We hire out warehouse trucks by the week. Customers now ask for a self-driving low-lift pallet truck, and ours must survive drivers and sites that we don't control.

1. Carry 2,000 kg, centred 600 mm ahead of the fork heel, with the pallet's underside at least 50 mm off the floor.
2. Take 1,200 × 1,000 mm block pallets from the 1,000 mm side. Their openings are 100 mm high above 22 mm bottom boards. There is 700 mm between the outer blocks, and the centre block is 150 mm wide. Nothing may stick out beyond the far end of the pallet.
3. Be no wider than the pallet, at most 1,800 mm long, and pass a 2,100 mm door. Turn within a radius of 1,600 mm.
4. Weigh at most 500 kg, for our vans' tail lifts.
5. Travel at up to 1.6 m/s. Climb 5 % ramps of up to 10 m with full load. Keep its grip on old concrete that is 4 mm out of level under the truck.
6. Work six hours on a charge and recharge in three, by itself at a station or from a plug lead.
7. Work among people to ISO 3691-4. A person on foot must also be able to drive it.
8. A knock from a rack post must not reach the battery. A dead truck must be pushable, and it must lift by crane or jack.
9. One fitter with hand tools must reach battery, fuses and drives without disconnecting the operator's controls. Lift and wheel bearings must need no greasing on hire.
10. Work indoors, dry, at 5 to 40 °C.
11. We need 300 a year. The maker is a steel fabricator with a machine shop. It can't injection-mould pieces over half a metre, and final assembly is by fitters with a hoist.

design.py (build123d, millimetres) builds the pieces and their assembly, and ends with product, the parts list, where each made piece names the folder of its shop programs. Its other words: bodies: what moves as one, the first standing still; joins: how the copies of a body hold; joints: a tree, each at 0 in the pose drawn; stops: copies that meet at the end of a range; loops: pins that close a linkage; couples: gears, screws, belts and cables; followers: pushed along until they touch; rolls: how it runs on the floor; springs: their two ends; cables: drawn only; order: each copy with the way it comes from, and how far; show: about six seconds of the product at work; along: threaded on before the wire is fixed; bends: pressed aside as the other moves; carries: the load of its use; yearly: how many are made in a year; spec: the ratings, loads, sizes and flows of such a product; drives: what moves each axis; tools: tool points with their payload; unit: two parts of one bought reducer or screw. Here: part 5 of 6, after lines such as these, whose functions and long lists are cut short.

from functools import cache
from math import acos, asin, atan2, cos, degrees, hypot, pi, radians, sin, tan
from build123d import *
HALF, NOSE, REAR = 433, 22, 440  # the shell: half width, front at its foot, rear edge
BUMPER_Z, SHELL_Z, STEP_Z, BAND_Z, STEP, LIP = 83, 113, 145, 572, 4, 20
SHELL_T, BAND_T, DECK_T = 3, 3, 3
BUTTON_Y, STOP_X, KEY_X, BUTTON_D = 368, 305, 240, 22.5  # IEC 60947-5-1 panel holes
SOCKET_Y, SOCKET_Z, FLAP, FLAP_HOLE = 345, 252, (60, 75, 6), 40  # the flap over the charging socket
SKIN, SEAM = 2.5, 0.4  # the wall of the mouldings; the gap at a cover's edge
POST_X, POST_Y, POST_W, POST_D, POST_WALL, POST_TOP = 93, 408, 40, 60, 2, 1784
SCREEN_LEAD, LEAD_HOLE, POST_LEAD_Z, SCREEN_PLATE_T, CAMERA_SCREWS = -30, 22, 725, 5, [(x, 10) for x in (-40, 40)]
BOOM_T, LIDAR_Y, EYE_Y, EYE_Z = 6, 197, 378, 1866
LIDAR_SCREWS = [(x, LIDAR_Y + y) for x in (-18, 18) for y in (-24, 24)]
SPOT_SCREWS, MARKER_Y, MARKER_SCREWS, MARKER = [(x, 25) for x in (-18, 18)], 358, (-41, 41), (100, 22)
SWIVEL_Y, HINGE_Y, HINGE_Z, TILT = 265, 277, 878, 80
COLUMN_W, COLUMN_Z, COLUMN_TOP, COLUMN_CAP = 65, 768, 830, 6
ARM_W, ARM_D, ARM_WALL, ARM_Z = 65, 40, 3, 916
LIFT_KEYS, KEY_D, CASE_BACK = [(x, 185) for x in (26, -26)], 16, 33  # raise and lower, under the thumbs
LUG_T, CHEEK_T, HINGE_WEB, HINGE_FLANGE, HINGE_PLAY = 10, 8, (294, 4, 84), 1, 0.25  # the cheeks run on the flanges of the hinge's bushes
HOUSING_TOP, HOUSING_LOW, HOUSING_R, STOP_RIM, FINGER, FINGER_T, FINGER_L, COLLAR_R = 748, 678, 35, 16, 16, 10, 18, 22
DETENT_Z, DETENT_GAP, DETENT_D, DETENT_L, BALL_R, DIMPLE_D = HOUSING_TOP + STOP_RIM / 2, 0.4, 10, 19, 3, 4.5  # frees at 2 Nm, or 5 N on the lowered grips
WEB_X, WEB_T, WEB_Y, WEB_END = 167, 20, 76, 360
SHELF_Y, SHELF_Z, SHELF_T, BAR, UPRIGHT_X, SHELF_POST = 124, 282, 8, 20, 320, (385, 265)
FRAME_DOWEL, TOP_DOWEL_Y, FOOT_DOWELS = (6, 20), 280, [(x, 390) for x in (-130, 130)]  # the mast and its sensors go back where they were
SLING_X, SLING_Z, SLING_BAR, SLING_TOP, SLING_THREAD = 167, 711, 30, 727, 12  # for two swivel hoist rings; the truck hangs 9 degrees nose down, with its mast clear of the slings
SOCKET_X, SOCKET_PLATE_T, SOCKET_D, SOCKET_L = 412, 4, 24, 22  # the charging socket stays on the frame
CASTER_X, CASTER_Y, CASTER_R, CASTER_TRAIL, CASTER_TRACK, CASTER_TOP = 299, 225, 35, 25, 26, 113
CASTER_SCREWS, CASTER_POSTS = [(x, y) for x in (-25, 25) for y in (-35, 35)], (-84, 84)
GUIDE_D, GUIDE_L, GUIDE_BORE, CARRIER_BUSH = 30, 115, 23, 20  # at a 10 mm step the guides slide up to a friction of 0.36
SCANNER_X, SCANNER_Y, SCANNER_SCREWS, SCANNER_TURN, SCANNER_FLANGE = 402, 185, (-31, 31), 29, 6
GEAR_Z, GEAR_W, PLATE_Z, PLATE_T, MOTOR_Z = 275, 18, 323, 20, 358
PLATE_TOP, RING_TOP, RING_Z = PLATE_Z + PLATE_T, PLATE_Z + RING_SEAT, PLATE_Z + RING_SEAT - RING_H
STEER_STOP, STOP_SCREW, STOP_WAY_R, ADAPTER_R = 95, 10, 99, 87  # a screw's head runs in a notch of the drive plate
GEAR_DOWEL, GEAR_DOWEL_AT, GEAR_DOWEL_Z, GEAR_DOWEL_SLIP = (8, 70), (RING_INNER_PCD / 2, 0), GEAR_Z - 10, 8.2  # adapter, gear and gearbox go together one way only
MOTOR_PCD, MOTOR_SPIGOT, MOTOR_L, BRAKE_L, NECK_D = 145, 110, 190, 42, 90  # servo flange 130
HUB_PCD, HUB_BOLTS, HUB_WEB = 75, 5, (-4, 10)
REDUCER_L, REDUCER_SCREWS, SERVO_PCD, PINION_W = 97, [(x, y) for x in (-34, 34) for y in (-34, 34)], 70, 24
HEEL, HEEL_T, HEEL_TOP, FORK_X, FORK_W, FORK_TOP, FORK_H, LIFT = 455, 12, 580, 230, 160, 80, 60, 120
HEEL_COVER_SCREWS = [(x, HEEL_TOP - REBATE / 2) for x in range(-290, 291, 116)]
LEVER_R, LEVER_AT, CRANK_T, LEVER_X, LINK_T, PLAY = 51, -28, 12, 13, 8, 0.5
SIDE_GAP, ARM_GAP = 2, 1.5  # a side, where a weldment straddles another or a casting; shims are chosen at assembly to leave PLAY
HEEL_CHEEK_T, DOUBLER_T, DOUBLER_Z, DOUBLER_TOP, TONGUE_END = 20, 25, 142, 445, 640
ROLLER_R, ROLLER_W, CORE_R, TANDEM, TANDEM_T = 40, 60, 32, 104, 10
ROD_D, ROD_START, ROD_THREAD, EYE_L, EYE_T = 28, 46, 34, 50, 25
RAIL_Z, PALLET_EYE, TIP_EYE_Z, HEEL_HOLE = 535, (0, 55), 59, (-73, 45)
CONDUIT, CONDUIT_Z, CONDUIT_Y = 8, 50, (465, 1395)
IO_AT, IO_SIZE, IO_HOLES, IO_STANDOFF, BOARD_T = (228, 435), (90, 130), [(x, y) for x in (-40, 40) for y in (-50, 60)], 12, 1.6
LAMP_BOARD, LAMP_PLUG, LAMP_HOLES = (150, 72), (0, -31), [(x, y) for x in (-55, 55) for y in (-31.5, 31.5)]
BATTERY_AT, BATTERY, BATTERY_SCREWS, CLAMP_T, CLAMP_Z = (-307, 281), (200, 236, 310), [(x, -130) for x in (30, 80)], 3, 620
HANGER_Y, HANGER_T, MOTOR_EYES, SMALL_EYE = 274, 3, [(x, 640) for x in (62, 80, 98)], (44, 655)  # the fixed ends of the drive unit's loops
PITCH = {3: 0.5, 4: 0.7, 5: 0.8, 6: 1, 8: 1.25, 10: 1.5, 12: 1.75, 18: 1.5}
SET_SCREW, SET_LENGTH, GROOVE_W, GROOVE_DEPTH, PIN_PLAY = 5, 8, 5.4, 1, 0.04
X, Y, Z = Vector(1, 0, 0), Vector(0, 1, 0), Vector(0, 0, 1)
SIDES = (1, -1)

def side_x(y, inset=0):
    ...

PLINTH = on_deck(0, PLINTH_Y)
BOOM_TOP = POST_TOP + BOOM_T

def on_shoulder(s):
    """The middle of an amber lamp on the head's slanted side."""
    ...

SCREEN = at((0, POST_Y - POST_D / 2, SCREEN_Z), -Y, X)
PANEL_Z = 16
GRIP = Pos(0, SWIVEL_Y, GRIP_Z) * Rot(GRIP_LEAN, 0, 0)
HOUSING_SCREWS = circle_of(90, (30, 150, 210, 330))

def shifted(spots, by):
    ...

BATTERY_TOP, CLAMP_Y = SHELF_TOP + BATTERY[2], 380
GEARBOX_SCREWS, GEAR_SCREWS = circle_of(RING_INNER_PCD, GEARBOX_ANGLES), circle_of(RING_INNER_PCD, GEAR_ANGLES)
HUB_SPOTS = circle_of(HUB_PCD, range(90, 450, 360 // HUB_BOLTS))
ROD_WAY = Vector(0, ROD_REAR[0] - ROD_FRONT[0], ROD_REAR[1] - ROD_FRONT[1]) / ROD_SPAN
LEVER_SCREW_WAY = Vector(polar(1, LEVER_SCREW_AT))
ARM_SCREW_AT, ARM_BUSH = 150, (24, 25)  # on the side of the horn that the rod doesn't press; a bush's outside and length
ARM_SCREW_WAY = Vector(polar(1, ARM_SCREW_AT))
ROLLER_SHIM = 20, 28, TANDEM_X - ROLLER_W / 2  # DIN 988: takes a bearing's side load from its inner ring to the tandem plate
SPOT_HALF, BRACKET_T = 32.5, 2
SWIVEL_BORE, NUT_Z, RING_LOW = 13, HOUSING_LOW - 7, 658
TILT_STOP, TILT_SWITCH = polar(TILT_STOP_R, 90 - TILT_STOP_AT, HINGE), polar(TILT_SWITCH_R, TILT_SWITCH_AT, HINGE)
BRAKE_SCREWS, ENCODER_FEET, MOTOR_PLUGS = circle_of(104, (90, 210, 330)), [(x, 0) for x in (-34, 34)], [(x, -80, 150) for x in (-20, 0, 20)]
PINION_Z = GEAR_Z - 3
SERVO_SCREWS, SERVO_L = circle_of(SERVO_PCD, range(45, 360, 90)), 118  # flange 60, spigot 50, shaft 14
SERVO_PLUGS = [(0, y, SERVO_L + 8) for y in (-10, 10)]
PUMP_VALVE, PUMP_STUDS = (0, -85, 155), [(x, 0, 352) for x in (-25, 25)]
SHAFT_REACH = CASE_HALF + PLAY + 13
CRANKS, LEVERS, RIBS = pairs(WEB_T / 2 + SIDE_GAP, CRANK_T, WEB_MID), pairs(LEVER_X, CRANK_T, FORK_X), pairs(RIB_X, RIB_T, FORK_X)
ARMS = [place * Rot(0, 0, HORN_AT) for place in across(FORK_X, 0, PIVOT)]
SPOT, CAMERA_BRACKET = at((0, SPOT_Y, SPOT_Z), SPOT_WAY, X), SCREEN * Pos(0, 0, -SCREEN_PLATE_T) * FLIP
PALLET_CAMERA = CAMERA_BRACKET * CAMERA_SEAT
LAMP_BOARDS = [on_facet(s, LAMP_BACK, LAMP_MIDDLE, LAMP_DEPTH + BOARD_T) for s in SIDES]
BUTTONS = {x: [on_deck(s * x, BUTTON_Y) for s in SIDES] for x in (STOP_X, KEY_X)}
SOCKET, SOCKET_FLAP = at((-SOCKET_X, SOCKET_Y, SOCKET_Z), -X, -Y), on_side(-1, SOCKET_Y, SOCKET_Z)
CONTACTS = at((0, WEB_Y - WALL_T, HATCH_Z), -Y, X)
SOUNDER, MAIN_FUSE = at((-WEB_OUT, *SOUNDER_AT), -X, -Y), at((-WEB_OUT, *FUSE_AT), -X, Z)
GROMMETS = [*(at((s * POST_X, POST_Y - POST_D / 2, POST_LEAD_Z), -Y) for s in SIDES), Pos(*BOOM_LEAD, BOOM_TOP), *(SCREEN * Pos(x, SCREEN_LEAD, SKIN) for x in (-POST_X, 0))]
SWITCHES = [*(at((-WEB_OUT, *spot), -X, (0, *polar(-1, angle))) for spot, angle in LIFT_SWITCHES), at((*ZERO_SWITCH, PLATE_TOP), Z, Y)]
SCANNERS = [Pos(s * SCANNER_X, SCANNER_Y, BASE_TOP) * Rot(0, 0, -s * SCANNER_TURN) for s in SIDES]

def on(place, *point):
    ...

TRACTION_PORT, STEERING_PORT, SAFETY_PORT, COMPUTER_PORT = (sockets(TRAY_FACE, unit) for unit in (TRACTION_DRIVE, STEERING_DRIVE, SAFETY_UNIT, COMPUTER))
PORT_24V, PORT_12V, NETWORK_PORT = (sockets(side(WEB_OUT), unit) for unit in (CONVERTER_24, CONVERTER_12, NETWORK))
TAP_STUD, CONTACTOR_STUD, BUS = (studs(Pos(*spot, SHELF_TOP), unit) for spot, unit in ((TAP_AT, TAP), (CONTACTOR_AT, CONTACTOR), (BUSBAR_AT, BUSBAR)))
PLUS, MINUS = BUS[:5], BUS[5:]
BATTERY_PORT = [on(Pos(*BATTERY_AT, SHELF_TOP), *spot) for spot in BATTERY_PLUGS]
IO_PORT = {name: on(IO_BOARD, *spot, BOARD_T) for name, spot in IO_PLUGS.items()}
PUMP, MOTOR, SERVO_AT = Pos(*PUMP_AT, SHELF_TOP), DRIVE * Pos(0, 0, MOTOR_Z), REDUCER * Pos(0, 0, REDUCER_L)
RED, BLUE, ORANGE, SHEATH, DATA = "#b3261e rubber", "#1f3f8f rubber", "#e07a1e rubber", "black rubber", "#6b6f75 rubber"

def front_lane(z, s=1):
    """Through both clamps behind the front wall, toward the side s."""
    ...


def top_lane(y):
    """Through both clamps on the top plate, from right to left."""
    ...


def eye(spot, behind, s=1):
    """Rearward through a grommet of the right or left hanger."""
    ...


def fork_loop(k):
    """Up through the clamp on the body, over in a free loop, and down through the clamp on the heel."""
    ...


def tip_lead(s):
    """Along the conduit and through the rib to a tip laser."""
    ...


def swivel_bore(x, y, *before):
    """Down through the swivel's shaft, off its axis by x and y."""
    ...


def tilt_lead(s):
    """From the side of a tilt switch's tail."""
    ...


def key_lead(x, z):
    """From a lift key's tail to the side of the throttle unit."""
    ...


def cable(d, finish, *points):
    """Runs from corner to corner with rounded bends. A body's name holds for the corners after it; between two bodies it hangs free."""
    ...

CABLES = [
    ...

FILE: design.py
    cable(6, RED, PLUS[1], (236, 240, 349), (286, 273, 665), (287, 341, 666), on(PUMP, *PUMP_STUDS[1])),  # pump plus
    cable(6, BLUE, MINUS[1], (236, 262, 584), (235, 306, 669), (237, 341, 660), on(PUMP, *PUMP_STUDS[0])),  # pump minus
    cable(11, ORANGE, BATTERY_PORT[2], (-247, 186, 666), (-307, 123, 680), (-251, 82, 444), (-198, 59, 422), (-104, 58, 420), on(CONTACTS, -62, -23, 6)),  # charging contacts
    cable(11, ORANGE, BATTERY_PORT[3], (-360, 345, 650), (-383, 428, 661), (-339, 428, 243), (-353, 345, 252), on(SOCKET, 0, 0, -SOCKET_L)),  # charging socket
    cable(4, RED, PLUS[3], (264, 240, 338), (312, 137, 492), (342, 147, 498), (347.5, 202, 446), STEERING_PORT[0]),  # steering drive plus
    cable(4, BLUE, MINUS[3], (264, 262, 406), (324, 223, 513), (347.5, 222, 505), STEERING_PORT[1]),  # steering drive minus
    cable(6, ORANGE, on(SERVO_AT, *SERVO_PLUGS[0]), (124, 284, 579), (159, 249, 613), (189, 231, 613), (347.5, 242, 502), STEERING_PORT[2]),  # steering motor
    cable(4.5, DATA, on(SERVO_AT, *SERVO_PLUGS[1]), (124, 304, 577), (153, 250, 618), (196, 219, 619), (362.5, 242, 506), STEERING_PORT[5]),  # steering encoder
    cable(4.5, SHEATH, "drive unit", on(MOTOR, -36, -48, MOTOR_L + 22), (-50, 123, 570), (-50, 123, 605), "body", *eye(SMALL_EYE, 46, -1), (-20, 323, 648), (103, 256, 613), (224, 197, 611), (370.5, 305, 500), TRACTION_PORT[5]),  # brake
    cable(4.5, DATA, "drive unit", on(MOTOR, 0, -38, MOTOR_L + BRAKE_L + 16), (0, 128, 606), (0, 128, 628), "body", *eye(SMALL_EYE, 28), (47, 290, 608), (93, 254, 614), (205, 209, 624), (370.5, 325, 505), TRACTION_PORT[6]),  # traction encoder
    cable(4, RED, TAP_STUD[2], (255, 152, 349), (240, 132, 346.5), PORT_24V[4]),  # converters plus, from the control fuse
    cable(4, BLUE, MINUS[2], (250, 262, 339), (258, 242, 355), (247, 132, 363.5), PORT_24V[5]),  # converters minus
    cable(6, SHEATH, PORT_24V[7], (256, 132, 397.5), (256, 120, 469.5), PORT_12V[0]),  # 48 V on to the second converter
    cable(4.5, SHEATH, PORT_24V[6], (240, 132, 380.5), (314, 190, 398), IO_PORT["SUPPLY"]),  # 24 V to the board
    cable(4, SHEATH, PORT_24V[0], (240, 108, 346.5), (344, 149, 441), (361, 194, 574), SAFETY_PORT[6]),  # 24 V to the safety controller
    cable(3, SHEATH, PORT_24V[1], (257, 108, 363.5), (337, 144, 426), (360, 189, 453), (362.5, 202, 447), STEERING_PORT[3]),  # 24 V to the steering drive's logic, ahead of the contactor
    cable(4, SHEATH, PORT_24V[2], (240, 108, 380.5), (352, 152, 479), (366, 214, 513), (355.5, 305, 503), TRACTION_PORT[0]),  # 24 V to the traction drive's logic and brake output, ahead of the contactor
    cable(4.5, SHEATH, PORT_12V[1], (264, 120, 486.5), (355, 315.5, 559), COMPUTER_PORT[0]),  # 12 V to the computer
    cable(3.5, SHEATH, PORT_12V[3], (249, 120, 520.5), (238, 120, 584), NETWORK_PORT[0]),  # 12 V to the router
    cable(4.5, DATA, NETWORK_PORT[3], (237, 120, 635), (330, 284, 544), (358, 308, 548), (370, 315.5, 564), COMPUTER_PORT[4]),  # Ethernet
    cable(3.5, DATA, COMPUTER_PORT[3], (355, 390.5, 562), (337, 356, 546), (255, 211, 653), *top_lane(187), (-247, 240, 619), BATTERY_PORT[4]),  # battery CAN
    cable(3.5, DATA, IO_PORT["COMPUTER"], (305, 266, 440), (315, 298, 521), (370, 340.5, 533), COMPUTER_PORT[5]),  # board CAN
    cable(3.5, DATA, IO_PORT["SAFETY"], (308, 266, 419), (298, 234, 520), (361, 208, 572), SAFETY_PORT[7]),  # safety link and lift enable
    cable(4.5, DATA, SAFETY_PORT[16], (376, 250, 568), (370.5, 385, 502), TRACTION_PORT[9]),  # traction torque off, encoder tap and CAN
    cable(4.5, DATA, SAFETY_PORT[15], (376, 236, 572), (362.5, 222, 446), STEERING_PORT[4]),  # steering torque off, encoder tap and CAN
    cable(3.5, SHEATH, SAFETY_PORT[8], (361, 222, 572), (271, 213, 423), (245, 215, 370), CONTACTOR_STUD[2]),  # contactor coil
    cable(4, SHEATH, SAFETY_PORT[10], (361, 250, 568), (327, 284, 555), (305, 374, 711), on(BUTTONS[STOP_X][0], 0, 0, -36)),  # right stop button
    cable(4, SHEATH, SAFETY_PORT[0], (346, 194, 557), (324, 198, 551), *top_lane(179), (-273, 286, 680), (-305, 374, 707), on(BUTTONS[STOP_X][1], 0, 0, -36)),  # left stop button
    cable(3, SHEATH, SAFETY_PORT[9], (361, 236, 572), (328, 251, 549), (271, 288, 626), (240, 373, 717), on(BUTTONS[KEY_X][0], 0, 0, -30)),  # right push button
    cable(3, SHEATH, SAFETY_PORT[14], (376, 222, 572), (393, 258, 468), (404, 348, 268), (416, 401, 123), (side_x(REAR - 40, -STEP), REAR - 40, SHELL_Z - 2)),  # bumper
    cable(4, DATA, SAFETY_PORT[13], (376, 208, 571), (406, 195, 296), (406, 192, 160), on(SCANNERS[0], 0, 8, 34)),  # right scanner: supply, field choice and field outputs
    cable(4.5, DATA, NETWORK_PORT[1], (237, 120, 601), (332, 131, 432), (377, 147, 288), (398, 178, 147), on(SCANNERS[0], 0, -8, 34)),  # right scanner: Ethernet
    cable(4, DATA, SAFETY_PORT[12], (376, 194, 571), (256, 223, 471), (213, 219, 447), (154, 193, 415), *front_lane(378, -1), (-193, 106, 366), (-211, 107, 357), (-330, 113, 245), (-391, 163, 189), (-406, 192, 149), on(SCANNERS[1], 0, 8, 34)),  # left scanner: supply, field choice and field outputs
    cable(4.5, DATA, NETWORK_PORT[2], (249, 120, 618), (195, 210, 449), (145, 203, 431), *front_lane(385, -1), (-154, 99, 382), (-222, 107, 394), (-311, 105, 248), (-398, 178, 152), on(SCANNERS[1], 0, -8, 34)),  # left scanner: Ethernet
    cable(4, SHEATH, IO_PORT["LIFT"], (293, 266, 398), (264, 240, 417), (262, 239, 445), on(PUMP, *PUMP_VALVE)),  # pump relay and lowering valve
    cable(3.5, SHEATH, IO_PORT["RIGHT_LAMP"], (311, 190, 482), (288, 156, 540), (337, 136, 607.5), on(LAMP_BOARDS[0], *LAMP_PLUG, 0)),  # right lamp
    cable(3.5, SHEATH, IO_PORT["LEFT_LAMP"], (308, 190, 461), *top_lane(156), (-314, 142, 617), (-337, 136, 608), on(LAMP_BOARDS[1], *LAMP_PLUG, 0)),  # left lamp
    cable(3, SHEATH, IO_PORT["SOUNDER"], (317, 190, 419), (163, 216, 403), (150, 201, 399), *front_lane(371, -1), (-169, 106, 371), (-237, 112, 439), (-223, 104, 462), on(SOUNDER, 16, 0, 28)),  # sounder
    cable(3, SHEATH, IO_PORT["FORKS_DOWN"], (281, 249, 376), (222, 250, 396), (163, 201, 429), *front_lane(392, -1), (-151, 91, 392), (-192, 123, 402), (-200, 152, 413), (-194, 270, 460), on(SWITCHES[0], 0, -10, 7)),  # forks down
    cable(3, SHEATH, IO_PORT["FORKS_UP"], (311, 235, 376), (218, 175, 683), *top_lane(171), (-232, 213, 686), (-196, 292, 644), on(SWITCHES[1], 0, 10, 7)),  # forks up
    cable(3, SHEATH, IO_PORT["POWER_KEY"], (313, 266, 482), *top_lane(195), (-240, 373, 714), on(BUTTONS[KEY_X][1], 0, 0, -30)),  # left push button
    cable(3, SHEATH, BATTERY_PORT[5], (-277, 240, 620), (-249, 355, 710), on(BUTTONS[KEY_X][1], -5, 0, -30)),  # battery on and off
    cable(3, SHEATH, IO_PORT["ZERO"], (317, 221, 376), (160, 233, 387), (71, 265, 382), (-2, 294, 389), (-128, 235, 375), (-134, 190, 350), on(SWITCHES[2], 0, 10, 7)),  # steering zero
    cable(3.5, SHEATH, IO_PORT["PALLET"], (316, 207, 376), (232, 178, 423), (186, 206, 418), (-48, 310, 398), *fork_loop(1), (-60, 437, 55), (-60, 380, 55), (0, 380, 55), (PALLET_EYE[0], HEEL - 50, PALLET_EYE[1])),  # pallet sensor
    cable(3.5, SHEATH, SAFETY_PORT[5], (346, 264, 569), (314, 253, 528), (239, 276, 495), (216, 275, 454), (116, 242, 405), (8, 328, 405), *fork_loop(2), (-50, 437, 78), (40, 436, 78), (95, 420, CONDUIT_Z), *tip_lead(1)),  # right tip laser
    cable(3.5, SHEATH, SAFETY_PORT[11], (361, 264, 553), (268, 269, 494), (199, 267, 438), (158, 250, 427), (124, 240, 424), (4, 317, 422), *fork_loop(0), (-100, 437, CONDUIT_Z), (-123, 420, CONDUIT_Z), *tip_lead(-1)),  # left tip laser
    *(cable(1.5, colour, "tiller", *key_lead(x, z + up)) for x, z in LIFT_KEYS for colour, up in ((RED, 2), (BLUE, -2))),  # raise and lower keys
    cable(4.5, SHEATH, "tiller", on(GRIP, 8, 9, 178), (10, 254, 1179), (8, 267, 1126), (8, 268, 1106), (11, 259, 1010), (9, 256, 935), *swivel_bore(0, -3.2), (0, 262, 646), (17, 256, 636), (94, 233, 611), (167, 195, 631), (209, 170, 604), (265, 230, 511), (312, 266, 461), IO_PORT["TILLER"]),  # throttle, horn and lift keys
    cable(3.5, SHEATH, "tiller", on(GRIP, 2, 9, 178), (-7, 260, 1138), (-2, 267, 1095), (4, 259, 1038), (13, 252, 990), (15, 258, 935), *swivel_bore(0, 3.6), (0, 269, 652), (22, 269, 616), (57, 261, 603), (169, 192, 614), (203, 181, 607), (286, 198, 549), (346, 208, 559), SAFETY_PORT[1]),  # belly switch
    cable(2.5, SHEATH, *tilt_lead(1), (4, 265, 652), (44, 264, 623), (61, 260, 621), (134, 218, 619), (200, 185, 610), (310, 198, 544), (346, 222, 563), SAFETY_PORT[2]),  # right tilt switch
    cable(2.5, SHEATH, *tilt_lead(-1), (-4, 265, 652), (16, 279, 615), (38, 283, 604), (167, 233, 614), (220, 210, 602), (328, 226, 548), (346, 236, 565), SAFETY_PORT[3]),  # left tilt switch
    cable(3, SHEATH, SAFETY_PORT[4], (346, 250, 551), (303, 199, 557), (273, 188, 571), (197, 190, 617), (153, 207, 641), (38.5, 265, 668), (30.5, SWIVEL_Y, HOUSING_LOW - 10)),  # tiller angle
    cable(4.5, DATA, NETWORK_PORT[4], (245, 120, 652), (250, 170, 677), (89, 341, 730), (89, 400, 729.5), (89, 400, 1776), (63, 382, 1818), (18, 331, 1826), (2, 308, 1814), (0, 272, 1772), (0, LIDAR_Y + 32.5, POST_TOP - 12)),  # lidar: Ethernet
    cable(3, SHEATH, PORT_12V[2], (246, 120, 503.5), (268, 209, 680), (101, 364, 725), (93, 407, 725), (93, 407, 1780), (68, 392, 1819), (13, 329, 1838), (7, 291, 1816), (5, 282, 1774), (8, LIDAR_Y + 32.5, POST_TOP - 12)),  # lidar: 12 V
    cable(3.5, DATA, COMPUTER_PORT[1], (355, 340.5, 560), (325, 386, 552), (246, 403, 652), (149, 354, 725), (97, 369, 730), (97, 400, 729.5), (97, 400, 1758), (78, 387, 1817), (58, 336, 1826), (22, 167, 1794), (22, 151, BOOM_TOP + 4)),  # front camera
    cable(3.5, DATA, COMPUTER_PORT[2], (355, 365.5, 553), (335, 388, 545), (261, 394, 663), (136, 349, 718), (97, 371, 720), (97, 414, 720.5), (97, 414, 1782), (0, 378, 1833), (0, EYE_Y, EYE_Z - 22)),  # top camera
    cable(3, SHEATH, IO_PORT["SPOT"], (312, 235, 494), (239, 277, 683), (93, 368, 719), (89, 414, 720.5), (89, 414, 1770), (58, 406, 1836), (26, 387, 1848), (-4, 273, 1816), (0, 224, 1815), (-1, 206, 1837), (0, 143, 1852), on(SPOT, 0, -18, -15)),  # spot lamp
    cable(3, SHEATH, IO_PORT["RIGHT_AMBER"], (255, 221, 494), (191, 313, 693), (170, 322, 707), (-89, 370, 720), (-89, 414, 720.5), (-89, 414, 1757), (-81, 409, 1792), (54, 360, 1816), on_shoulder(1).position),  # right amber lamp
    cable(3, SHEATH, IO_PORT["LEFT_AMBER"], (313, 190, 440), (203, 249, 698), (98, 282, 730), (-97, 372, 720), (-97, 414, 720.5), (-97, 414, 1753), (-66, 380, 1817), (-61, 359, 1822), on_shoulder(-1).position),  # left amber lamp
    cable(5, DATA, COMPUTER_PORT[6], (370, 365.5, 548), (333, 367, 544), (288, 392, 642), (134, 351, 741), (-93, 363, 729), (-93, 401, 729), (-93, 401, 1496), on(SCREEN, -POST_X, SCREEN_LEAD, PANEL_Z)),  # display
    cable(3.5, DATA, COMPUTER_PORT[7], (370, 390.5, 559), (327, 393, 553), (254, 411, 624), (151, 369, 744), (-92, 370, 724), (-93, 407, 722), (-89, 407, 1491), (-87, 365, 1497), (-8, 368, 1495), (4, 389, 1496), (0, 391, 1529), on(PALLET_CAMERA, 0, -14, 15)),  # pallet camera
]


# ================================================================ Parts list: name -> (count, entry)
S355, S235, DC01, CRMO, FREE_CUTTING = "structural steel S355", "mild steel S235", "steel DC01", "alloy steel 42CrMo4", "free-cutting steel 11SMnPb30"
BLACK, DARK, GREY, ZINC, GROUND = "#1d1d1f paint", "#58585b paint", "#8c8c8e paint", "zinc steel", "steel"
BLACK_PLASTIC, GRIP_PLASTIC, TREAD, CASING = "#1b1b1d plastic", "#2b2b2d plastic", "#2a2a2c rubber", "#9a9da1 paint"


def made(count, material, finish, folder=None, **words):
    return count, {"folder": folder, "material": material, "finish": finish, **words}


def stock(count, name, finish=None):
    return count, {"bought": name, **({"finish": finish} if finish else {})}


def unit(count, name, grams, finish, *threads, material="steel"):
    return count, {"bought": name, "grams": grams, "finish": finish, "material": material, **({"threads": [t for row in threads for t in row]} if threads else {})}


def thread(size, start, end, pitch=None, male=False):
    return [{"male": male, "d": size, "pitch": pitch or PITCH[size], "from": list(start), "to": list(end)}]


def tappings(size, spots, z0, z1):
    return [t for spot in spots for t in thread(size, (*spot, z0), (*spot, z1))]


def along_z(size, pitch, z0, z1, male=False):
    return thread(size, (0, 0, z0), (0, 0, z1), pitch, male)


def plain_bush(count, d, length):
    outer = d + (2 if d < 20 else 3)
    return unit(count, f"steel-backed PTFE bush ISO 3547 {d} x {outer} x {length}", round(pi / 4 * (outer**2 - d**2) * length * 0.0075), ZINC)  # dry, 45 MPa at most


def wound_bush(count, d, outer, length):
    return unit(count, f"filament-wound PTFE bush {d} x {outer} x {length}", round(pi / 4 * (outer**2 - d**2) * length * 0.0019), "#4a3b2a plastic", material="PTFE")  # it bears 140 MPa while it rocks: 78 in the rod's eye, 50 in a cheek, 36 in the arm


def shims(count, d, outer, gap, play=PLAY):
    return unit(count, f"shim rings DIN 988 {d} x {outer}, {gap - play:g} thick or to suit", round(pi / 4 * (outer**2 - d**2) * (gap - play) * 0.00785), GROUND)


def grub(count):
    return stock(count, f"ISO4026 M{SET_SCREW}x{SET_LENGTH}")


def hard_dowel(d, length, count=1):
    return unit(count, f"hardened dowel pin ISO 8734 {d} x {length}", round(pi / 4 * d**2 * length * 0.00785), BLACKENED)


def rubber_grommet(count, hole):
    return unit(count, f"rubber grommet for a {hole} mm hole", 1, TREAD, material="rubber")


BLACKENED = "blackened steel"
CASTER, SLEWING, CYLINDER = "twin wheel swivel castor 70 mm, 250 kg", "crossed roller bearing RU178, sealed", "single-acting hydraulic cylinder 45 x 120, 20 MPa, with seals and wiper"
GEARBOX, REDUCER_NAME = "helical and bevel wheel gearbox 22:1, taper roller bearings, oil bath", "planetary reducer 40:1, size 80"
TRACTION, SERVO = "servo motor 48 V 2.5 kW 3000 rpm 7.96 Nm, flange 130", "servo motor 48 V 400 W 3000 rpm 1.27 Nm with absolute encoder, flange 60"
GAS_SPRING, THROTTLE_NAME, SPOT_NAME = "gas spring 6/15, stroke 50, 400 N", "tiller throttle 24 V with horn button, two key inputs and two-channel belly switch on a knurled stem, all spring returned", "blue spot lamp 24 V 6 W"
ANGLE_SENSOR, BRAKE, PLUNGER = "two-channel hollow shaft angle sensor 24 V with magnet ring", "spring-applied brake 24 V 25 W 16 Nm with latching hand release", "heavy ball plunger M10 x 19 with locking patch, 57 to 104 N"
MARKER_NAME = "amber marker lamp 24 V 1 W"
# Screws in metal that have no lock nut go in with medium thread locker, and so does the swivel's nut. The ball bearings are sealed.
PARTS = {
    "Base plate": made(1, S355, BLACK), "Bumper rail": made(1, S235, BLACK), "Right web": made(1, S355, BLACK), "Left web": made(1, S355, BLACK),
    "Lower liner": unit(1, "self-adhesive rubber edge strip 20 x 2, 385 long", 18, TREAD, material="rubber"), "Block pad": made(2, S235, BLACK),
    "Upper liner": unit(1, "self-adhesive rubber edge strip 20 x 2, 260 long", 12, TREAD, material="rubber"),
    "Lane liner": unit(1, "self-adhesive rubber edge strip 20 x 2, 175 long", 8, TREAD, material="rubber"), "Guard post": made(1, S235, BLACK), "Socket plate": made(1, S235, BLACK),
    "Drive plate": made(1, S355, BLACK), "Front wall": made(1, S355, BLACK), "Gear wall": made(1, S355, BLACK), "Cover post": made(2, S235, BLACK), "Loop post": made(1, S235, BLACK),
    "Foot lug": made(2, S355, BLACK), "Right shelf": made(1, S355, BLACK),
    "Left shelf": made(1, S355, BLACK), "Upright": made(2, S235, BLACK), "Shelf post": made(2, S235, BLACK), "Tray post": made(1, S235, BLACK),
    "Skirt": made(2, S235, BLACK), "Scanner guard": made(2, S235, BLACK), "Tip lug": made(4, S355, BLACK),
    "Tip roller": made(2, "acetal (POM)", BLACK_PLASTIC), "Tip sleeve": made(2, FREE_CUTTING, ZINC), "Tip washer": stock(4, "ISO7089 M10", BLACKENED),
    "Tip screw": stock(2, "ISO7380 M10x60", BLACKENED), "Tip nut": stock(2, "ISO7040 M10", BLACKENED),
    "Top plate": made(1, S355, BLACK), "Deck post": made(1, S235, BLACK), "Cable hanger": made(2, S235, BLACK), "Sling block": made(2, S355, BLACK), "Sling plug": stock(2, f"ISO4026 M{SLING_THREAD}x20", BLACKENED),
    "Motor grommet": rubber_grommet(3, 12), "Small grommet": rubber_grommet(2, 10), "Top plate screw": stock(6, "ISO4762 M8x30"),
    "Top plate dowel": hard_dowel(*FRAME_DOWEL, 2), "Mast dowel": hard_dowel(*FRAME_DOWEL, 2),
    "Harness clamp": unit(4, "foam-lined cable clamp bar, opening 48 x 9", 8, BLACK_PLASTIC, material="PA6"), "Harness clamp screw": stock(8, "ISO7380 M5x20"),
    "Bulkhead": made(1, DC01, DARK), "Heel guard": made(2, S235, DARK), "Bulkhead screw": stock(6, "ISO7380 M5x25", BLACKENED), "Clinch nut": stock(2, "CLINCH M5"),
    "Bumper": unit(1, "safety contact edge 30 x 18, 24 V, two channels, made to length", 900, "#1d1d1f rubber", material="rubber"),

    "Caster plate": unit(2, CASTER, 600, BLACKENED, tappings(8, CASTER_SCREWS, CASTER_TOP, CASTER_TOP - 10)), "Caster fork": unit(2, CASTER, 450, BLACKENED),
    "Caster wheel": unit(2, CASTER, 400, TREAD, material="polyurethane"), "Caster carrier": made(2, S355, ZINC), "Guide sleeve": made(4, S355, ZINC), "Caster screw": stock(8, "ISO4762 M8x20"),
    "Carrier bush": plain_bush(8, 20, CARRIER_BUSH), "Caster spring": made(4, "spring steel", BLACKENED), "Spring post": made(4, CRMO, GROUND), "Spring cap": made(4, S355, ZINC),
    "Spring post screw": stock(4, "ISO4762 M10x160"),

    "Outer race": unit(1, SLEWING, 4000, GROUND), "Inner race": unit(1, SLEWING, 2800, GROUND),
    "Race screw": stock(8, "ISO4762 M8x35"), "Motor adapter": made(1, "aluminium 6061-T6", "aluminium"), "Steering gear": made(1, CRMO, BLACKENED),
    "Gear dowel": hard_dowel(*GEAR_DOWEL), "Gear screw": stock(2, "ISO4762 M8x65"), "Flag nut": stock(1, "ISO4032 M6"),
    "Gearbox screw": stock(8, "ISO4762 M8x90"), "Flag screw": stock(1, "ISO4762 M6x16"), "Steering stop": stock(1, f"ISO4762 M{STOP_SCREW}x20"),
    "Gearbox case": unit(1, GEARBOX, 11500, BLACK, tappings(8, GEARBOX_SCREWS, GEAR_Z, GEAR_Z - 19), material="cast iron"),
    "Gearbox input": unit(1, GEARBOX, 750, GROUND), "Gearbox layshaft": unit(1, GEARBOX, 1050, GROUND), "Gearbox output": unit(1, GEARBOX, 2500, GROUND, tappings(10, HUB_SPOTS, HUB_WEB[1], 22.5)),
    "Wheel hub": made(1, S355, BLACK), "Drive tyre": unit(1, "press-on tyre 230 x 72 x 190, cast polyurethane 93 Shore A on a steel band, 900 kg", 2300, TREAD, material="polyurethane"),
    "Wheel screw": stock(HUB_BOLTS, "ISO4762 M10x25", BLACKENED),
    "Traction stator": unit(1, TRACTION, 8500, BLACK, tappings(6, BRAKE_SCREWS, MOTOR_L, MOTOR_L - 14)), "Traction rotor": unit(1, TRACTION, 3500, GROUND), "Motor screw": stock(4, "ISO4762 M8x30"),
    "Brake": unit(1, BRAKE, 2150, ZINC, tappings(3, ENCODER_FEET, BRAKE_L, BRAKE_L - 8)), "Brake disc": unit(1, BRAKE, 250, GROUND), "Brake screw": stock(3, "ISO4762 M6x55"),
    "Encoder": unit(1, "safety encoder 24 V, 58 mm, hollow shaft 10", 200, "aluminium", material="aluminium"), "Encoder screw": stock(2, "ISO4762 M3x8"),
    "Reducer case": unit(1, REDUCER_NAME, 1900, CASING, tappings(5, SERVO_SCREWS, REDUCER_L, REDUCER_L - 24)), "Reducer input": unit(1, REDUCER_NAME, 150, GROUND),
    "Reducer output": unit(1, REDUCER_NAME, 850, GROUND, along_z(6, 1, PINION_Z - PLATE_TOP + 0.5, PINION_Z - PLATE_TOP + 18)), "Reducer screw": stock(4, "ISO4762 M6x25"),
    "Steering pinion": made(1, CRMO, BLACKENED), "Pinion washer": unit(1, "shaft end washer 6.6 x 28 x 3", 14, ZINC), "Pinion screw": stock(1, "ISO4762 M6x16"),
    "Gear cover": made(1, DC01, BLACK), "Gear cover screw": stock(4, "ISO7380 M5x12", BLACKENED),
    "Steering stator": unit(1, SERVO, 1000, BLACK), "Steering rotor": unit(1, SERVO, 400, GROUND), "Servo screw": stock(4, "ISO4762 M5x20"),

    "Fork": made(2, S355, BLACK), "Fork rib": made(4, S355, BLACK), "Fork tip": made(2, S355, BLACK), "Heel plate": made(1, S355, BLACK, threads=thread(18, (*PALLET_EYE, 0), (*PALLET_EYE, HEEL_T), 1)),
    "Heel cheek": made(2, S355, BLACK), "Inner cheek": made(2, S355, BLACK), "Heel cover": made(1, "acetal (POM)", BLACK_PLASTIC, flexible=True), "Heel cover screw": stock(len(HEEL_COVER_SCREWS), "ISO7380 M4x8", BLACKENED),
    "Heel doubler": made(2, S355, BLACK), "Link lug": made(2, S355, BLACK), "Ram lug": made(2, S355, BLACK), "Heel rail": made(1, S355, BLACK), "Conduit": made(2, S235, BLACK),
    "Conduit bush": unit(4, "rubber end bush for 8 x 8 x 1 tube", 0.3, TREAD, material="rubber"),
    "Rib grommet": rubber_grommet(2, 14), "Cable clamp": unit(3, "clamp bar for three 3.5 mm cables", 12, BLACK_PLASTIC, material="PA6"), "Cable clamp screw": stock(6, "ISO4762 M5x16"),
    "Pallet sensor": unit(1, "photoelectric sensor M18, 24 V", 45, BLACK_PLASTIC, along_z(18, 1, 0, -40, True), material="brass"),
    "Pallet sensor nut": unit(1, "lock nut M18 x 1", 8, GROUND, along_z(18, 1, 0, 4), material="brass"),
    "Tip laser": unit(2, "laser distance switch M12, 24 V, two antivalent outputs", 20, BLACK_PLASTIC, along_z(12, 1, 0, -25, True), material="brass"),
    "Tip laser nut": unit(2, "lock nut M12 x 1", 5, GROUND, along_z(12, 1, 0, 4), material="brass"),

    "Barrel": unit(1, CYLINDER, 2400, BLACK), "Ram": unit(1, CYLINDER, 2500, "chrome"), "Foot pin": made(1, CRMO, GROUND), "Foot pin screw": grub(2),
    "Ram pin": made(1, CRMO, GROUND), "Ram pin screw": grub(2), "Lift shaft": made(2, S355, BLACK), "Crank tie": made(1, S355, BLACK), "Crank plate": made(4, S355, BLACK), "Lever plate": made(4, S355, BLACK),
    "Shaft bush": wound_bush(4, 25, 30, HEEL_CHEEK_T), "Shaft shim": shims(2, 25, 35, SIDE_GAP), "Crank shim": shims(4, 25, 35, SIDE_GAP), "Shaft pin": made(2, CRMO, GROUND), "Shaft pin screw": grub(4),
    "Crank bush": plain_bush(2, 25, WEB_T), "Crank pin": made(2, CRMO, GROUND), "Crank pin screw": grub(4), "Web bush": plain_bush(2, 20, WEB_T), "Lug bush": wound_bush(2, 20, 25, WEB_T),
    "Inner link plate": made(2, S355, ZINC, "link_plate"), "Outer link plate": made(2, S355, ZINC, "link_plate"), "Link pin": made(4, CRMO, GROUND),
    "Inner link shim": shims(4, 20, 28, SIDE_GAP), "Outer link shim": shims(4, 20, 28, SIDE_GAP), "Link washer": unit(4, "large washer ISO 7093 M8", 6, ZINC), "Link screw": stock(4, "ISO7380 M8x16"),
    "Rod end": unit(2, "heavy-duty rod end ISO 12240-4 K 18, male M18 x 1.5, PTFE lined", 290, ZINC, along_z(18, 1.5, 72, 28, True)),
    "Rod nut": unit(2, "thin nut ISO 8675 M18 x 1.5", 26, ZINC, along_z(18, 1.5, 0, 9)),
    "Push rod": made(2, S355, ZINC, threads=along_z(18, 1.5, 0, ROD_THREAD)), "Rod eye": made(2, S355, ZINC), "Eye bush": wound_bush(2, 18, 22, EYE_T), "Lever pin": made(2, CRMO, GROUND, "rod_pin"), "Lever pin screw": grub(4),

    "Roller arm": made(2, CRMO, BLACK), "Arm bush": wound_bush(4, 20, *ARM_BUSH), "Arm shim": shims(4, 20, 28, ARM_GAP), "Horn pin": made(2, CRMO, GROUND, "rod_pin"), "Horn pin screw": grub(4),
    "Pivot pin": made(2, CRMO, GROUND), "Pivot pin screw": grub(4), "Tandem pin": made(2, CRMO, GROUND), "Tandem pin screw": grub(4),
    "Tandem plate": made(4, S355, ZINC), "Tandem bush": plain_bush(4, 20, TANDEM_T), "Roller axle": made(4, CRMO, BLACKENED), "Axle screw": grub(8),
    "Roller inner ring": stock(8, "BEARING 6204"), "Roller outer ring": stock(8, "BEARING 6204"), "Roller shim": shims(8, *ROLLER_SHIM, play=0),
    "Roller core": made(4, S355, GROUND), "Roller tyre": made(4, "TPU", TREAD),
    "Entry roller": made(2, "acetal (POM)", BLACK_PLASTIC), "Entry axle": made(2, CRMO, GROUND), "Entry shim": shims(4, 12, 18, ARM_GAP), "Entry axle screw": grub(4),

    "Tray": made(1, "aluminium 5052-H32", "aluminium"), "Tray screw": stock(6, "ISO4762 M5x16"),
    "Traction drive": unit(1, "servo drive 48 V, 65 A, 160 A peak, 24 V logic input, safe torque off, brake output", 1500, "aluminium", material="aluminium"),
    "Steering drive": unit(1, "servo drive 48 V, 12 A, 36 A peak, 24 V logic input, safe torque off", 500, "aluminium", material="aluminium"),
    "Safety controller": unit(1, "safety controller 24 V, PL d, with speed and direction monitor", 400, "#e6c21a plastic", material="PC"),
    "Computer": unit(1, "fanless computer 12 V 40 W with inertial sensor", 900, BLACK, material="aluminium"), "Tray unit screw": stock(16, "ISO4762 M4x8"),
    "Standoff": stock(4, f"STANDOFF M3x{IO_STANDOFF}"), "IO board": made(1, "FR4", "green"), "IO board screw": stock(4, "ISO4762 M3x8"),
    "Converter 24 V": unit(1, "DC converter 48 V to 24 V 200 W, fused", 330, "aluminium", material="aluminium"),
    "Converter 12 V": unit(1, "DC converter 48 V to 12 V 120 W, fused", 300, "aluminium", material="aluminium"),
    "Network router": unit(1, "Ethernet switch with Wi-Fi, 12 V 6 W", 220, BLACK, material="aluminium"), "Web unit screw": stock(12, "ISO4762 M4x12"),
    "Main fuse": unit(1, "fuse holder with fuse 80 V 150 A", 110, BLACK_PLASTIC, material="PA6"), "Main fuse screw": stock(2, "ISO4762 M5x12"),
    "Control fuse": unit(1, "covered stud block 80 V 200 A with a branch fuse of 10 A", 110, BLACK_PLASTIC, material="PA6"), "Contactor": unit(1, "contactor 80 V 200 A, coil 24 V, with precharge", 420, BLACK_PLASTIC, material="PA6"),
    "Busbar": unit(1, "covered busbar block, two poles, 80 V 200 A, with branch fuses of 40 A and 20 A", 220, "#b3261e plastic", material="PA6"), "Shelf unit screw": stock(6, "ISO4762 M5x12"),
    "Power pack": unit(1, "hydraulic power pack 48 V 1.2 kW 18 MPa with tank, motor relay, check, relief and lowering valves", 9500, BLACK), "Power pack screw": stock(3, "ISO4762 M8x16"),
    "Battery": unit(1, "LiFePO4 battery 51.2 V 60 Ah with management board, isolating relay, protection, thermistors, plugs and 40 A charging fuses", 29000, "#2f3b4a paint",
                    tappings(6, [(-UPRIGHT_X - BATTERY_AT[0], CLAMP_Y - BATTERY_AT[1])], BATTERY[2], BATTERY[2] - 12)),
    "Battery screw": stock(2, "ISO4762 M8x16"), "Battery clamp": made(1, S235, ZINC), "Clamp screw": stock(2, "ISO4762 M6x12"),
    "Battery guard": made(1, S355, BLACK), "Battery guard screw": stock(4, "ISO7380 M6x12"),
    "Charge socket": unit(1, "charging socket 60 V 30 A", 60, BLACK_PLASTIC, along_z(SOCKET_D, 1.5, 0, -20, True), material="PA6"),
    "Socket nut": unit(1, "lock nut M24 x 1.5", 4, BLACK_PLASTIC, along_z(SOCKET_D, 1.5, -SOCKET_PLATE_T, -SOCKET_PLATE_T - 4), material="PA6"),
    "Contact block": unit(1, "charging contact block 60 V 30 A, four sprung jaws", 260, BLACK_PLASTIC, material="PA6"), "Contact block screw": stock(2, "ISO4762 M5x12"),
    "Sounder": unit(1, "sounder 24 V 2 W", 70, BLACK_PLASTIC, material="ABS"), "Sounder screw": stock(2, "ISO4762 M4x12"),
    "Position switch": unit(3, "inductive proximity switch 24 V, range 4 mm", 20, "#e08a1e plastic", material="PBT"), "Switch screw": stock(6, "ISO4762 M3x20"),
    "Scanner": unit(2, "2D laser scanner 24 V 3 W with Ethernet, field inputs and two field outputs", 180, BLACK_PLASTIC, tappings(4, [(0, v) for v in SCANNER_SCREWS], 0, SCANNER_FLANGE), material="PC"), "Scanner screw": stock(4, "ISO7380 M4x30", BLACKENED),

    "Shell": made(1, "ABS", GREY), "Hatch": made(1, "ABS", GREY), "Hatch frame": made(1, "ABS", BLACK_PLASTIC),
    "Side block": made(8, "ABS", BLACK_PLASTIC, "cover_block"), "Side insert": stock(8, "INSERT M5x8"), "Side block screw": stock(8, "ISO7380 M5x12", BLACKENED),
    "Front block": made(2, "ABS", BLACK_PLASTIC, "cover_block"), "Front insert": stock(2, "INSERT M5x8"), "Front block screw": stock(2, "ISO7380 M5x40", BLACKENED),
    "Charge flap": unit(1, "sprung dust flap with a collar M40 x 1.5", 30, "#58585b plastic", along_z(FLAP_HOLE, 1.5, 0, -SHELL_T - 5, True), material="PA6"),
    "Flap nut": unit(1, "lock nut M40 x 1.5", 4, BLACK_PLASTIC, along_z(FLAP_HOLE, 1.5, -SHELL_T, -SHELL_T - 4), material="PA6"),
    "Seam strip": made(1, "ABS", BLACK_PLASTIC), "Band": made(1, "ABS", BLACK_PLASTIC), "Right lens": made(1, "PETG", "#7fe0f7 plastic"), "Left lens": made(1, "PETG", "#7fe0f7 plastic"),
    "Lamp board": made(2, "FR4", "white"), "Lamp board screw": stock(8, "TAPPING 2.9x9.5"),
    "Deck": made(1, "ABS", DARK), "Deck screw": stock(3, "ISO7380 M5x10", BLACKENED), "Plinth": made(1, "ABS", "#58585b plastic"), "Plinth screw": stock(4, "TAPPING 4.2x16"),
    "Stop button": unit(2, "emergency stop button 22 mm, two channels, 24 V", 45, "#c4161c plastic", along_z(22, 1.5, 0, -14, True), material="PA6"),
    "Legend ring": unit(2, "legend ring for a 22 mm button", 1, "#e6c21a plastic", material="PC"),

    "Push button": unit(2, "latching push button 22 mm, two channels, 24 V", 25, BLACK_PLASTIC, along_z(22, 1.5, 0, -14, True), material="PA6"),
    "Button nut": unit(4, "lock nut M22 x 1.5", 3, BLACK_PLASTIC, along_z(22, 1.5, -DECK_T, -DECK_T - 5), material="PA6"),

    "Mast foot": made(1, S355, DARK), "Mast screw": stock(4, "ISO4762 M8x25"), "Mast post": made(2, S235, DARK), "Screen plate": made(1, S235, DARK), "Boom": made(1, S235, DARK), "Head post": made(4, S235, DARK),
    "Mast grommet": rubber_grommet(5, LEAD_HOLE), "Screen housing": made(1, "ABS", GRIP_PLASTIC), "Display": unit(1, "touch display 10.1 inch, 12 V 6 W", 420, "#202022 plastic", material="PC"), "Screen screw": stock(4, "TAPPING 4.2x16", BLACKENED),
    "Camera bracket": made(1, S235, DARK), "Camera bracket screw": stock(2, "ISO7380 M4x6", BLACKENED),
    "Pallet camera": unit(1, "depth camera, USB 3, 5 V 3 W", 75, BLACK_PLASTIC, material="aluminium"), "Pallet camera screw": stock(2, "ISO7380 M4x8", BLACKENED),
    "Lidar": unit(1, "3D lidar 12 V 7 W with Ethernet", 265, BLACK_PLASTIC, tappings(3, shifted(LIDAR_SCREWS, (0, -LIDAR_Y)), 0, -8), material="aluminium"), "Lidar screw": stock(4, "ISO4762 M3x12"),
    "Front camera": unit(1, "depth camera module, USB 3, 5 V 2 W", 40, BLACK_PLASTIC, material="aluminium"), "Front camera screw": stock(2, "ISO4762 M3x8"),
    "Head top": made(1, "ABS", "#58585b plastic"), "Head belly": made(1, "ABS", "#58585b plastic"), "Head screw": stock(4, "TAPPING 4.2x50", BLACKENED),
    "Top camera": unit(1, "wide angle camera M30, USB, 5 V 2 W", 45, BLACK_PLASTIC, along_z(30, 1.5, 0, -20, True), material="aluminium"),
    "Top camera nut": unit(1, "lock nut M30 x 1.5", 5, BLACK_PLASTIC, along_z(30, 1.5, -SKIN, -SKIN - 4), material="PA6"),
    "Amber lamp": unit(2, MARKER_NAME, 20, "#f2d21f plastic", tappings(3, [(u, 0) for u in MARKER_SCREWS], 0, 7), material="PC"),
    "Amber lamp bezel": unit(2, MARKER_NAME, 3, BLACK_PLASTIC, material="PC"), "Amber lamp screw": stock(4, "ISO4762 M3x8"),
    "Spot bracket": made(1, DC01, BLACK), "Bracket screw": stock(2, "ISO7380 M4x10", BLACKENED), "Bracket nut": stock(2, "ISO4032 M4"),
    "Spot lamp": unit(1, SPOT_NAME, 170, BLACK, *(thread(5, (s * SPOT_HALF, 0, 0), (s * (SPOT_HALF - 10), 0, 0)) for s in SIDES), material="aluminium"),
    "Spot lens": unit(1, SPOT_NAME, 12, "#3f8cff plastic", material="PC"), "Spot screw": stock(2, "ISO7380 M5x10", BLACKENED),

    "Swivel housing": made(1, S355, BLACKENED), "Housing screw": stock(4, "ISO4762 M8x25"), "Swivel inner ring": stock(2, "BEARING 6005"), "Swivel outer ring": stock(2, "BEARING 6005"),
    "Detent": unit(1, PLUNGER, 8, BLACKENED, along_z(DETENT_D, PITCH[DETENT_D], 0, -DETENT_L, True)), "Detent ball": unit(1, PLUNGER, 0.9, GROUND),
    "Swivel shaft": made(1, S355, BLACK, threads=along_z(25, 1.5, COLUMN_TOP - NUT_Z + 1.5, COLUMN_TOP - HOUSING_LOW, True)), "Swivel finger": made(1, S355, BLACK),
    "Swivel nut": unit(1, "bearing lock nut KM5, M25 x 1.5", 25, BLACKENED, along_z(25, 1.5, 7, 0)), "Magnet ring": unit(1, ANGLE_SENSOR, 25, GROUND),
    "Angle sensor": unit(1, ANGLE_SENSOR, 90, BLACK_PLASTIC, material="PBT"), "Angle sensor screw": stock(2, "ISO4762 M3x30"),
    "Column cap": made(2, S235, BLACK), "Column": made(1, S235, BLACK), "Hinge web": made(1, S235, BLACK),
    "Hinge lug": made(2, S355, BLACK, threads=thread(8, (*TILT_SWITCH, 0), (*TILT_SWITCH, LUG_T), 1)), "Hinge bush": unit(2, "flanged steel-backed PTFE bush ISO 3547 16 x 18 x 12", 6, ZINC),
    "Tilt switch": unit(2, "inductive proximity switch M8, 24 V, range 2 mm", 8, GROUND, along_z(8, 1, 0, -16, True)), "Tilt switch nut": unit(2, "lock nut M8 x 1", 3, GROUND, along_z(8, 1, 0, 4), material="brass"),
    "Right cheek": made(1, S355, BLACK), "Left cheek": made(1, S355, BLACK), "Hinge pin": made(1, CRMO, GROUND), "Hinge pin screw": grub(2), "Tilt stop": hard_dowel(10, ARM_W), "Tiller arm": made(1, S235, BLACK),
    "Arm cover": made(1, "ABS", GRIP_PLASTIC),
    "Gas spring rod": unit(1, GAS_SPRING, 30, BLACKENED), "Gas spring tube": unit(1, GAS_SPRING, 70, BLACK),
    "Lower spring pin": hard_dowel(6, 45), "Upper spring pin": hard_dowel(6, ARM_W), "Spine": made(1, S235, BLACK), "Spine gusset": made(2, S235, BLACK),
    "Throttle unit": unit(1, THROTTLE_NAME, 70, BLACK_PLASTIC, material="PA6"), "Throttle unit screw": stock(2, "ISO4762 M4x8"),
    "Throttle shaft": unit(1, THROTTLE_NAME, 45, GROUND, *(along_z(4, 0.7, s * SHAFT_REACH, s * (SHAFT_REACH - 12)) for s in SIDES)), "Belly plunger": unit(1, THROTTLE_NAME, 20, GROUND),
    "Belly pad": made(1, "ABS", "#b81c24 plastic"), "Throttle wing": made(2, "ABS", "#f2e21c plastic"), "Wing screw": stock(2, "ISO4762 M4x12", BLACKENED),
    "Tiller front": made(1, "PA6-GF30", GRIP_PLASTIC), "Tiller back": made(1, "PA6-GF30", GRIP_PLASTIC),
    "Lift key": unit(2, "push button 16 mm, 24 V, hold to run", 8, "#58585b plastic", along_z(KEY_D, 1, 0, -10, True), material="PA6"),
    "Lift key nut": unit(2, "lock nut M16 x 1", 1, BLACK_PLASTIC, along_z(KEY_D, 1, -1.04 * SKIN, -1.04 * SKIN - 4), material="PA6"),
    "Tiller front screw": stock(4, "TAPPING 3.5x19", BLACKENED), "Tiller back screw": stock(6, "TAPPING 3.5x19", BLACKENED),
}
HANDS = ("right", "left")


def every(names, share=0, shares=1):
    """The copies of the pieces in a list with commas, or one of several equal shares of each."""
    counts = [(name, PARTS[name][0] // shares) for name in names.split(", ")]
    return [f"{name}-{share * count + k + 1}" for name, count in counts for k in range(count)]


def hand(names, k):
    return every(names, k, 2)


def joined(first, second, how):
    """Joins the copies of two pieces in their order; the fewer are shared out among the others."""
    a, b = every(first), every(second)
    count = max(len(a), len(b))
    return [[a[k * len(a) // count], b[k * len(b) // count], how] for k in range(count)]


def joins(how, text):
    return [join for both in text.split("; ") for join in joined(*both.split(" to "), how)]


def hinge(name, on, moves, point, axis=X, **words):
    return {"name": name, "type": "hinge", "on": on, "moves": moves, "at": list(point), "axis": list(axis), **words}


def slide(name, on, moves, point, axis, **words):
    return hinge(name, on, moves, point, axis, **{"type": "slide", **words})


def loop(first, second, point):
    return {"between": [first, second], "at": list(point), "axis": [1, 0, 0]}


# ================================================================ Order of assembly
def put(names, way=Z, travel=60, share=0, shares=1):
    return [{"put": [names] if names[0] == "@" else every(names, share, shares), "from": list(way), "travel": travel}]


def each(name, ways, travel=60):
    """One step for each share of the copies, with a way of its own."""
    return [step for k, way in enumerate(ways) for step in put(name, way, travel, k, len(ways))]


def brought(names, *moves, share=0, shares=1):
    return [{"put": [names] if names[0] == "@" else every(names, share, shares), "path": [list(move) for move in moves]}]


def group(name, *steps):
    return [{"group": name, "steps": [step for row in steps for step in row]}]


def way_of(place, way=Z):
    return (place * Pos(way)).position - place.position


OUTWARD, DECK_UP, GRIP_UP, GRIP_BACK = (X, -X), way_of(PLINTH), way_of(GRIP), way_of(GRIP, Y)


def roller_steps(k):
    mine = lambda names, way=X, travel=70: put(names, way, travel, k, 4)
    bearings = [step for end, way in enumerate(OUTWARD) for step in put("Roller inner ring, Roller outer ring", way, 40, 2 * k + end, 8)]
    spacers = [step for end, way in enumerate(OUTWARD) for step in put("Roller shim", way, 20, 2 * k + end, 8)]
    return group(f"roller {k + 1}", mine("Roller core"), mine("Roller tyre"), mine("Roller axle", X, 80), bearings, spacers)


def leg_steps(k):
    """One fork's rollers, arm and push rod, built on the bench."""
    mine, name = lambda names, way=X, travel=70: put(names, way, travel, k, 2), HANDS[k]
    ends = lambda names, travel: [step for end, way in enumerate(OUTWARD) for step in put(names, way, travel, 2 * k + end, 4)]
    plates = [step for end in (0, 1) for step in group(f"tandem plate {2 * k + end + 1}", put("Tandem plate", X, 20, 2 * k + end, 4), put("Tandem bush", X, 20, 2 * k + end, 4))]
    return [*roller_steps(2 * k), *roller_steps(2 * k + 1), *plates,
            *group(f"{name} tandem", put(f"@tandem plate {2 * k + 2}"), *(put(f"@roller {2 * k + r}", X, 30) for r in (1, 2)), put(f"@tandem plate {2 * k + 1}", X, 30), mine("Axle screw", Z, 20)),
            *group(f"{name} rod", mine("Push rod"), mine("Rod eye", ROD_WAY), mine("Eye bush"), mine("Rod nut", -ROD_WAY), mine("Rod end", -ROD_WAY)),
            *group(f"{name} leg", mine("Roller arm"), ends("Arm bush", 50), put(f"@{name} rod", Z, 60), mine("Horn pin"), mine("Horn pin screw", way_of(ARMS[k], ARM_SCREW_WAY), 30),
                   put(f"@{name} tandem", Z, 80), mine("Tandem pin", X, 120), mine("Tandem pin screw", way_of(ARMS[k], -Y), 30))]


def caster_steps(k):
    """The sprung carrier slides in under the shelf, and the caster comes up to it through the base plate."""
    mine = lambda names, way=Z, travel=40: put(names, way, travel, k, 2)
    bushes = [step for end in range(4) for step in put("Carrier bush", (-Z, Z)[end % 2], 30, 4 * k + end, 8)]
    return [*group(f"{HANDS[k]} carrier", mine("Caster carrier"), mine("Guide sleeve"), bushes, mine("Spring post", Z, 140), mine("Caster spring", Z, 130), mine("Spring cap")),
            *brought(f"@{HANDS[k]} carrier", Z * 8, Y * -350), *mine("Spring post screw", Z, 220), *mine("Caster plate, Caster fork, Caster wheel", -Z, 130), *mine("Caster screw", Z, 200)]


def link_steps(k):
    mine = lambda names, way, travel=40: put(names, way, travel, k, 2)
    return [*group(f"{HANDS[k]} link", mine("Inner link plate", X), mine("Link pin", OUTWARD[k]), mine("Inner link shim", OUTWARD[k])), *brought(f"@{HANDS[k]} link", -OUTWARD[k] * 35, Y * -70, Z * 300),
            *mine("Outer link shim", OUTWARD[k]), *mine("Outer link plate", OUTWARD[k]), *mine("Link washer", OUTWARD[k]), *mine("Link screw", OUTWARD[k])]


FRAME_STEPS = [
    put("Base plate"), put("Right web, Left web"), put("Drive plate", Z, 380), put("Front wall", -Y), put("Gear wall", Y, 110), put("Cover post", -Y), put("Loop post", Y, 90), put("Foot lug", Y, 90),
    put("Upright, Shelf post, Block pad"),
    put("Right shelf", X, 260), put("Left shelf", -X, 260), put("Tray post, Guard post"), put("Socket plate", -X), put("Bumper rail", -Y, 450), put("Skirt, Tip lug", -Z), put("Scanner guard", -Z),
    each("Crank bush, Web bush", OUTWARD, 30), put("Lower liner, Upper liner", X, 30), put("Lane liner", -X, 30), put("Top plate dowel", Z, 20),
    put("Tip roller", Y, 90), each("Tip sleeve", OUTWARD, 60), each("Tip washer", OUTWARD * 2, 10),
    each("Tip screw", OUTWARD, 70), each("Tip nut", OUTWARD[::-1], 25),
    caster_steps(0), caster_steps(1)]
DRIVE_STEPS = [
    put("Outer race, Inner race", -Z, 300), put("Race screw", -Z),
    group("flag", put("Flag screw"), put("Flag nut", X, 20)), group("adapter", put("Motor adapter"), put("@flag", -X, 25), put("Steering stop", -X, 25)), put("@adapter", Z, 350),
    group("gear", put("Steering gear"), put("Gear dowel", -Z, 70)), put("@gear", -Z, 280), put("Gear screw", Z, 80),
    put("Harness clamp", Y, 20, 0, 2), put("Harness clamp screw", Y, 25, 0, 2),
    group("wheel", put("Wheel hub"), put("Drive tyre", X, 80)),
    group("gearbox", put("Gearbox case, Gearbox input, Gearbox layshaft, Gearbox output"), put("@wheel", -X, 80), put("Wheel screw", -X)),
    put("Reducer case, Reducer input, Reducer output", Z, 420), put("Reducer screw"), put("Steering pinion", -Z, 40), put("Pinion washer", -Z, 20), put("Pinion screw", -Z, 30),
    brought("Gear cover", Z * -10, Y * -330), put("Gear cover screw", -Z, 20), put("@gearbox", -Z, 340), put("Gearbox screw", Z, 110),
    put("Traction stator, Traction rotor", Z, 400), put("Motor screw"), put("Brake, Brake disc", Z, 140), put("Brake screw", Z, 100), put("Encoder", Z, 100), put("Encoder screw"),
    put("Position switch", Z, 40, 2, 3), put("Switch screw", Z, 40, 2, 3)]
FORK_STEPS = [
    leg_steps(0), leg_steps(1),
    *(group(f"{HANDS[k]} shaft", put("Lift shaft", Z, 60, k, 2), *(put(name, OUTWARD[k], 130, share, 4) for name in ("Crank plate", "Lever plate") for share in shares)) for k, shares in enumerate(((1, 0), (2, 3)))),
    group("lift shaft", put("Crank tie"), *(put(f"@{name} shaft", way) for name, way in zip(HANDS, OUTWARD))),
    *(group(f"{name} inner rib", put("Fork rib", Z, 60, k + 1, 4), put("Conduit", -OUTWARD[k], 20, k, 2)) for k, name in enumerate(HANDS)),
    group("fork frame", put("Fork"), *(put(f"@{name} inner rib", -Z, 80) + put("Fork rib", -Z, 80, 3 * k, 4) for k, name in enumerate(HANDS)), put("Fork tip", -Z), put("Heel plate", -Y),
          put("Heel cheek", -Y, 220), put("Heel doubler", -Y), put("Inner cheek", -Y), put("Link lug, Ram lug", -Y), put("Heel rail"),
          each("Conduit bush", (-Y, Y) * 2, 10), each("Rib grommet", OUTWARD, 20), *(put(name, -Y, 20, k, 3) for k in (0, 2) for name in ("Cable clamp", "Cable clamp screw")),
          each("Shaft bush", OUTWARD * 2, 30), each("Lug bush", OUTWARD, 30), put("@lift shaft", -Y, 120), put("Shaft shim", -Y), each("Shaft pin", OUTWARD, 170), put("Shaft pin screw", Z, 30),
          put("@right leg", -Z, 100), put("@left leg", -Z, 100), put("Arm shim", -Z, 40), each("Pivot pin", OUTWARD, 160), put("Pivot pin screw", -Z, 20),
          put("Entry roller, Entry shim", -Z), each("Entry axle", OUTWARD, 160), put("Entry axle screw", -Z, 20), put("Tip laser", Y, 40), put("Tip laser nut", -Y, 30),
          each("Lever pin", OUTWARD, 70), put("Lever pin screw", way_of(LEVERS[0], LEVER_SCREW_WAY), 20),
          put("Pallet sensor", Y), put("Pallet sensor nut", -Y, 45)),
    put("Cable clamp", -Y, 20, 1, 3), put("Cable clamp screw", -Y, 20, 1, 3), put("Barrel, Ram", Y, 120), put("Foot pin", X, 110), put("Foot pin screw", -Z, 20),
    group("bulkhead", put("Bulkhead"), put("Clinch nut", -DECK_UP, 20)), put("@bulkhead", Y, 120), put("Heel guard", Y, 20), put("Bulkhead screw", Y, 30),
    put("@fork frame", Y, 300), put("Crank shim", -Y, 50), each("Crank pin", OUTWARD, 52), put("Crank pin screw", -Y, 20),
    brought("Ram pin", X * 70, Y * -50, Z * 250), put("Ram pin screw", Z, 40), link_steps(0), link_steps(1),
    put("Steering stator, Steering rotor", Z, 300), put("Servo screw")]
ELECTRIC_STEPS = [
    brought("Converter 24 V, Converter 12 V, Network router", X * 20, Y * -150), put("Web unit screw", X, 20),
    brought("Control fuse", X * 10, Y * 16, Z * 400), brought("Contactor", X * 10, Z * 400), put("Busbar", Z, 400), put("Shelf unit screw"),
    brought("Power pack", Z * 80, X * 250), brought("Power pack screw", Z * 30, Y * 3, Z * 400),
    group("tray", put("Tray"), put("Standoff", X, 20), put("IO board", -X), put("IO board screw", -X, 20), put("Traction drive, Steering drive, Safety controller, Computer", X), put("Tray unit screw", X, 20)),
    put("@tray", X, 120), put("Tray screw", X, 30),
    put("Sounder, Main fuse", -X), put("Sounder screw, Main fuse screw", -X, 20), *(put(name, -X, 30, k, 3) for name in ("Position switch", "Switch screw") for k in (0, 1)),
    put("Battery", -X, 250), put("Battery screw", Z, 30), put("Battery clamp", Z, 100), each("Clamp screw", (Z, -Y), 20),
    put("Contact block", -Y), put("Contact block screw", -Y, 20), put("Battery guard", (-X - Y).normalized(), 80), each("Battery guard screw", (-Y, -X) * 2, 20),
    put("Charge socket", -X, 40), brought("Socket nut", X * 25, Z * -50, X * -80),
    put("Scanner", Z, 80), put("Scanner screw", -Z, 80), put("Bumper", -Y, 450)]
TOP_STEPS = [
    group("top plate", put("Top plate"), put("Deck post, Sling block"), put("Cable hanger", -Z), put("Mast dowel", Z, 20), put("Motor grommet", -Y, 20), each("Small grommet", (-Y, Y), 20)),
    brought("@top plate", Z * 18, Y * -400), put("Top plate screw"), put("Sling plug", Y, 30), put("Heel cover", Y, 20), put("Heel cover screw", Y, 20),
    put("Harness clamp", Z, 20, 1, 2), put("Harness clamp screw", Z, 25, 1, 2),
    group("mast", put("Mast foot"), put("Mast post"), put("Screen plate", -Y), put("Boom"), put("Head post"),
          *(put("Mast grommet", way_of(GROMMETS[k]), 20, k, 5) for k in (0, 1, 2))), put("@mast"), put("Mast screw"),
    group("column", put("Swivel shaft"), put("Column cap", Z, 80, 0, 2), put("Column", Z, 80), put("Column cap", Z, 30, 1, 2), put("Hinge lug"), put("Hinge web", Y), each("Hinge bush", OUTWARD, 20),
          put("Swivel finger", Y, 40), each("Tilt switch", OUTWARD, 30), *(brought("Tilt switch nut", way * -10, Z * 80, share=k, shares=2) for k, way in enumerate(OUTWARD))),
    group("swivel", put("Swivel housing"), each("Swivel inner ring, Swivel outer ring", (Z, -Z), 30), put("@column", Z, 120), put("Swivel nut", -Z, 30), put("Detent, Detent ball", -Y, 25),
          put("Magnet ring, Angle sensor", -Z, 40), put("Angle sensor screw", -Z, 40)),
    put("@swivel", Z, 80), *(brought("Housing screw", Z * 30, X * 4 * x, share=k, shares=4) for k, (x, _) in enumerate(HOUSING_SCREWS))]
